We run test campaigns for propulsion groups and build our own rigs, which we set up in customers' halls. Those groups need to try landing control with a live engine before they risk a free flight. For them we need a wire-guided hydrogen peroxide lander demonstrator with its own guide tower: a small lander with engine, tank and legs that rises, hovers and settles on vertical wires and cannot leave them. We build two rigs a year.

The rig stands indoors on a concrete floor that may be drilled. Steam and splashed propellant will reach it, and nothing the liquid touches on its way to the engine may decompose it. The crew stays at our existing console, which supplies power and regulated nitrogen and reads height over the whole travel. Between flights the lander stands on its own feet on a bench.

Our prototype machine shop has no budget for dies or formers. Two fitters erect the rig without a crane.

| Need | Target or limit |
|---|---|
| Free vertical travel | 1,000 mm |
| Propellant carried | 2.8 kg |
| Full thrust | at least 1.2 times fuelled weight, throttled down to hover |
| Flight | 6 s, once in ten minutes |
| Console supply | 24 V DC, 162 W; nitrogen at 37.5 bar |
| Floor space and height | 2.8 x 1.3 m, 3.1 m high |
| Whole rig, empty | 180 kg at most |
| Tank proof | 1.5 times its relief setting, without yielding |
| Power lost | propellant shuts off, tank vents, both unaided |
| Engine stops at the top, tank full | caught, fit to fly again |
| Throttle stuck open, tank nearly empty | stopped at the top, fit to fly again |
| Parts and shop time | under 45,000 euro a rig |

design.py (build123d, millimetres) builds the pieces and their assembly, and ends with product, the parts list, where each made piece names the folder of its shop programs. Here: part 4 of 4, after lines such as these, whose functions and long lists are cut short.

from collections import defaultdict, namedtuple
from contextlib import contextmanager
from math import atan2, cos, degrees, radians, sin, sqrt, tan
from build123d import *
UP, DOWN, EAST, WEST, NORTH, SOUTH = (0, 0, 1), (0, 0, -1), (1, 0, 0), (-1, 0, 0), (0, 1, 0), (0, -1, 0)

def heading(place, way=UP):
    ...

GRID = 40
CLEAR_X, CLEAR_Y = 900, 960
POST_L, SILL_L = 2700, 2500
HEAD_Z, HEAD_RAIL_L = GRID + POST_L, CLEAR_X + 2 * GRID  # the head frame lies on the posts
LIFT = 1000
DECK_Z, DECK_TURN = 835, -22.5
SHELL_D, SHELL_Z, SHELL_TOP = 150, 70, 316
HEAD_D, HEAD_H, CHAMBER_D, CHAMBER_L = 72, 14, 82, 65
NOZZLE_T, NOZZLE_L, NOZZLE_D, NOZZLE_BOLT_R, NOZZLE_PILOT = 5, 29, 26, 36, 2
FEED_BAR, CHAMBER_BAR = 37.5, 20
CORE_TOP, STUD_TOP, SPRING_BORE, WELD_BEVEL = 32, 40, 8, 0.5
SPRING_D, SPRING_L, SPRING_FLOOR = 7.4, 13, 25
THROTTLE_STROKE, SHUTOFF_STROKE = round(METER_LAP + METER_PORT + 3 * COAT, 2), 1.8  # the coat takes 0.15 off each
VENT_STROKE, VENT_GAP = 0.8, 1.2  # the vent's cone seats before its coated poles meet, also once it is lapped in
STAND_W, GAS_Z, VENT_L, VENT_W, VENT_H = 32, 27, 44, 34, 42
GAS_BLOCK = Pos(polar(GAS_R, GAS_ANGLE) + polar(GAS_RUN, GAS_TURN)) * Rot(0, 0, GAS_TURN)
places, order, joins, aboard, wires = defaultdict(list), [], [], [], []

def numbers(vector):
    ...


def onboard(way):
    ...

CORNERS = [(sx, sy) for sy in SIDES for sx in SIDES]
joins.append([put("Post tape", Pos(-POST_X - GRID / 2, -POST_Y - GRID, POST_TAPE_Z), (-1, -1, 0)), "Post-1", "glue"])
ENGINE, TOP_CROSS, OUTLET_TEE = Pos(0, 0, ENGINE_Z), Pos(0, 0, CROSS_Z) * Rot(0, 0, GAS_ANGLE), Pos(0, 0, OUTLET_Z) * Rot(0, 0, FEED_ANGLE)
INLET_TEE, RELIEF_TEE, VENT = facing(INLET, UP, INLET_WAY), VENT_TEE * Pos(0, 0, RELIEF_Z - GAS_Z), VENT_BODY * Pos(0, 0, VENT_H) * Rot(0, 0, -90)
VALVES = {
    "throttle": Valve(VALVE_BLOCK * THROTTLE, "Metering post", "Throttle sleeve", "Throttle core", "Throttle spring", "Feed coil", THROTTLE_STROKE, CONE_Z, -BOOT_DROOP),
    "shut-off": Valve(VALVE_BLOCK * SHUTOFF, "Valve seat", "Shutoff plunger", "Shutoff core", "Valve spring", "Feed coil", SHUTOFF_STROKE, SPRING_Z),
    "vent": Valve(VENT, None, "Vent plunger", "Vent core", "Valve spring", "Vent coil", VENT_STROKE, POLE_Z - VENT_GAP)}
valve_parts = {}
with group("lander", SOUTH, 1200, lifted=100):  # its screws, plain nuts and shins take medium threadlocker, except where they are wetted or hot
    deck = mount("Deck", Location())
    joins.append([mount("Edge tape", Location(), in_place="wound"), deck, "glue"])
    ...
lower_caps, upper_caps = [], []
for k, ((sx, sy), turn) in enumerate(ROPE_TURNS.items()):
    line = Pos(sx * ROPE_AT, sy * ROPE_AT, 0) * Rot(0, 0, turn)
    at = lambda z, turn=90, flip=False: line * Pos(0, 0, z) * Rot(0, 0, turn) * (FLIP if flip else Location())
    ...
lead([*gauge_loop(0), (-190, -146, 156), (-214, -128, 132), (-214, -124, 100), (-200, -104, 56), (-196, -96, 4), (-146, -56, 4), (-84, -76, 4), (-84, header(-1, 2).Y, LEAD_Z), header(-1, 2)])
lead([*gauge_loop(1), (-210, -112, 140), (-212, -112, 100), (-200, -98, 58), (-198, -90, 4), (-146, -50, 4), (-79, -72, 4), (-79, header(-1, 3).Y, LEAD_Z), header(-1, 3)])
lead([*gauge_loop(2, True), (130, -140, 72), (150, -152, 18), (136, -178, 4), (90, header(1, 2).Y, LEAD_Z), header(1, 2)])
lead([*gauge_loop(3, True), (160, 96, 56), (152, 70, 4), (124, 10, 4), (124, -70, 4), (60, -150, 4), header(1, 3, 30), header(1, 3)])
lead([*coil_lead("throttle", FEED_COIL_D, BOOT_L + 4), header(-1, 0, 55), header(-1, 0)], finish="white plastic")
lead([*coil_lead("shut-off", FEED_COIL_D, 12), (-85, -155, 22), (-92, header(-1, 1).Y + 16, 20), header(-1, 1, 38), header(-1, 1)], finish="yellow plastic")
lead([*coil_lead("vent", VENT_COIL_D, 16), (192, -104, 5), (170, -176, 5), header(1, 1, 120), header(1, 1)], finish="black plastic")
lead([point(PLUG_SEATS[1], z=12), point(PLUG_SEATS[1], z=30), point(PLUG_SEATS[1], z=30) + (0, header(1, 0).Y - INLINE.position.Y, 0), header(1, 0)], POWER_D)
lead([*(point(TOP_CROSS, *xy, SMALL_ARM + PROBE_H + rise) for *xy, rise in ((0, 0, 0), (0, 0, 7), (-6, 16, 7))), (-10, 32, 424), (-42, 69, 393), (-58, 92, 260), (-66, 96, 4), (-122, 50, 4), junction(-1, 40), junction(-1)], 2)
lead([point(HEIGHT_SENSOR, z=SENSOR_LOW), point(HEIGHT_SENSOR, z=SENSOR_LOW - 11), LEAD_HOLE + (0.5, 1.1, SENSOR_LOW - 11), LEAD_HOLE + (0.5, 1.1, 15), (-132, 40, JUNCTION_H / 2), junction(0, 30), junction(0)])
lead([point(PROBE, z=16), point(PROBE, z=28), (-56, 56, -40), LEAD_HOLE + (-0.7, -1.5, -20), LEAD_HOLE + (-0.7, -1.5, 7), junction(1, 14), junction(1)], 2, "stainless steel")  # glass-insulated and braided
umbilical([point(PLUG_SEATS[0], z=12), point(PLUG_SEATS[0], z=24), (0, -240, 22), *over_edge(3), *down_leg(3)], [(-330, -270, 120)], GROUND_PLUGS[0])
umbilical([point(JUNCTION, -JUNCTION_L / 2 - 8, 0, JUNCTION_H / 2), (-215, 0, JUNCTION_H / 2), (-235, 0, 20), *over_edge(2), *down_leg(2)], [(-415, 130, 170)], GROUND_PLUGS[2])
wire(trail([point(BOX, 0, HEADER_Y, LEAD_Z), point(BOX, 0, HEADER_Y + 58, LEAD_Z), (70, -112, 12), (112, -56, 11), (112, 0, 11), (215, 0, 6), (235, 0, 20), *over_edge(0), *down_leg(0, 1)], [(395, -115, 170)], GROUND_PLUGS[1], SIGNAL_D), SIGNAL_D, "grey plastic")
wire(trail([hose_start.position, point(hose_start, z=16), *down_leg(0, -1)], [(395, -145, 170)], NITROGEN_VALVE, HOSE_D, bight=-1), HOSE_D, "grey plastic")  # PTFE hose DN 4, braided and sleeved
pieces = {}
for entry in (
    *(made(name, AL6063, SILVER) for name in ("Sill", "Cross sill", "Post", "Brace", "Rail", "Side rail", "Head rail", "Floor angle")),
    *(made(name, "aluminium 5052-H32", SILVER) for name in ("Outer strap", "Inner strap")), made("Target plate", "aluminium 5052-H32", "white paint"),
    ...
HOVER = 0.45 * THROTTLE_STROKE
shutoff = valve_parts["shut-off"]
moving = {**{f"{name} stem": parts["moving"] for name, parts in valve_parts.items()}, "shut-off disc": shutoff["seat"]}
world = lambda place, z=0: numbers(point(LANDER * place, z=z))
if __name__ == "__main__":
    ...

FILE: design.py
    slide = lambda name, body, valve: {"name": name, "type": "slide", "on": "lander", "moves": body, "at": world(valve.place), "axis": numbers(onboard(heading(valve.place))), "range": [0, valve.stroke]}
    FEED_OPEN = {"throttle": THROTTLE_STROKE, "shut-off": SHUTOFF_STROKE, "disc": SHUTOFF_STROKE}
    product = {
        "name": "Wire-guided peroxide lander demonstrator",
        "yearly": 2,
        "pieces": pieces,
        "bodies": {"tower": ["Sill-1"], "lander": [name for name in aboard if name not in moving.values()], **{body: [name] for body, name in moving.items()}},
        "joins": joins,
        "joints": [
            # The thruster drives the lift, and nothing holds it: without thrust it falls onto the buffers
            {"name": "lift", "type": "slide", "on": "tower", "moves": "lander", "at": [0, 0, DECK_Z], "axis": UP, "range": [0, LIFT], "holds_by": "load"},
            *(slide(name, f"{name} stem", valve) for name, valve in VALVES.items()),
            # The feed pressure moves the disc, which follows the shut-off's plunger.
            {**slide("disc", "shut-off disc", VALVES["shut-off"]), "after": {"shut-off": SHUTOFF_STROKE}, "holds_by": "load"}],
        "stops": [
            {"joint": "lift", "at": 0, "between": ["Guide housing-1", lower_caps[0]]}, {"joint": "lift", "at": LIFT, "between": ["Guide housing-1", upper_caps[0]]},
            *(stop for name, parts in valve_parts.items() for stop in (
                {"joint": name, "at": 0, "between": [parts["moving"], parts["seat"]]}, {"joint": name, "at": VALVES[name].stroke, "between": [parts["moving"], parts["core"]]})),
            {"joint": "disc", "at": 0, "between": [shutoff["seat"], shutoff["disc seat"]]}, {"joint": "disc", "at": SHUTOFF_STROKE, "between": [shutoff["seat"], shutoff["moving"]]}],
        "springs": [{"copy": valve_parts[name]["spring"], "from": ["lander", world(valve.place, valve.spring_z + SPRING_L)], "to": [f"{name} stem", world(valve.place, valve.spring_z)]} for name, valve in VALVES.items()],
        # The throttle works against 17 N of spring and 5 N of flow, and the vent against 8 N of spring.
        # The shut-off lifts only its pilot cone: 16 N of pressure and spring at the relief valve's 45 bar, against 27 N from a warm coil and 43 N from a cold one.
        # Fully open they pass 310 g/s, for 345 N of thrust against 255 N of weight; it hovers near 45% of the throttle's stroke.
        # Of the 37.5 bar the chamber keeps 19.7; lines and filter take 5.1, the shut-off 1.5, the throttle 3.5, the injection plate 2.6 and the bed with its plate 5.1.
        # The shut throttle still leaks 30 N of thrust, which warms the bed before lift-off: it is the shut-off that closes tight.
        "drives": [{"joint": name, "by": [valve_parts[name]["coil"], valve_parts[name]["moving"]], "rated": rated, "peak": peak, "speed": speed} for name, rated, peak, speed in (("throttle", 40, 42, 50), ("shut-off", 27, 43, 75), ("vent", 20, 50, 75))],
        "tools": [{"on": "Shell-1", "at": [0, 0, DECK_Z + SHELL_Z], "payload_kg": 2.8}],  # two litres of propellant
        # Supply: three rails of 24 V from the ground console.
        #   FIRE, 8 A, through the arming key, the stop button and the watchdog relay, up the power umbilical to the in-line socket and the board's 8 A fuse.
        #   HOLD, fused at 1 A, through the main key, the stop button and the watchdog relay. Without these two both feed valves shut and the vent opens.
        #   A second branch of HOLD, with 1 A of its own, runs from the console straight to the nitrogen valve and holds it open.
        #   SENSE, fused at 0.5 A, with a return of its own; nothing cuts it, so the pressures can be read after a stop.
        # Throttle coil, to 3 A of FIRE, pulsed at 400 Hz: Q1, white lead. Shut-off coil, 3 A of FIRE to pull in, then pulsed down to half its power: Q2, yellow lead. Vent coil, 0.63 A of HOLD: Q3, black lead.
        # Four transducers on SENSE, 4-20 mA (valve inlet, injector, bottle, chamber): 250 ohm each on the board, grey leads.
        # The signal cable brings HOLD, SENSE and the three gate signals, and takes the four pressures to the console.
        # The nitrogen hose stays coupled in flight: through it the console charges the bottle, holds it at 37.5 bar with 10 g/s; on a stop the nitrogen valve springs shut.
        #   So nobody stands at the lander unless the bottle is vented and the arming key is out.
        # Height sensor (50 mA of SENSE) and the bottle's and chamber's thermocouples: the junction box and the third umbilical.
        # Each lead ends in a crimped keyed plug at its header or socket; these small plugs are left out
        "cables": wires,
        # The four concrete screws belong to the site and are left out
        "stands": False, "mounted": [f"Floor angle-{k + 1}" for k in range(len(CORNERS))],
        "order": order,
        "show": [{"move": {"vent": VENT_STROKE}, "seconds": 0.4}, {"move": {"shut-off": SHUTOFF_STROKE}, "seconds": 0.2}, {"move": {"disc": SHUTOFF_STROKE}, "seconds": 0.6}, {"move": {"throttle": THROTTLE_STROKE}, "seconds": 0.4},
                 {"move": {"lift": 0.9 * LIFT, "throttle": HOVER}, "seconds": 1.8}, {"move": {"throttle": 0.9 * HOVER}, "seconds": 0.6}, {"move": {"lift": 0, "throttle": 1.1 * HOVER}, "seconds": 2.2},
                 {"move": {"throttle": 0, "disc": 0, "shut-off": 0, "vent": 0}, "seconds": 0.5}],
        "spec": {
            "grams": 150000,  # an estimate: 23 kg of dry lander (26 kg fuelled), and the tower from the profiles' mass by the metre
            "size": [SILL_L, CLEAR_Y + 4 * GRID, HEAD_Z + GRID],
            "volts": 24, "watts": 144, "hot": {"Chamber-1": 740},  # the gas's temperature: in a burn of six seconds the wall stays far cooler
            "loads": [{"in": "Shell-1", "bar": FEED_BAR}, {"in": "Chamber-1", "bar": CHAMBER_BAR}],
            "flows": [
                {"of": "hydrogen peroxide", "bar": FEED_BAR, "in": world(OUTLET_TEE, 20), "out": world(ENGINE, 2 - CHAMBER_L - NOZZLE_L), "open": FEED_OPEN, "shut": dict.fromkeys(FEED_OPEN, 0)},
                {"of": "nitrogen", "bar": FEED_BAR, "in": world(GAS_BLOCK, GAS_Z), "out": world(VENT, STUD_TOP - 1), "open": {"vent": 0}, "shut": {"vent": VENT_STROKE}}]},
    }
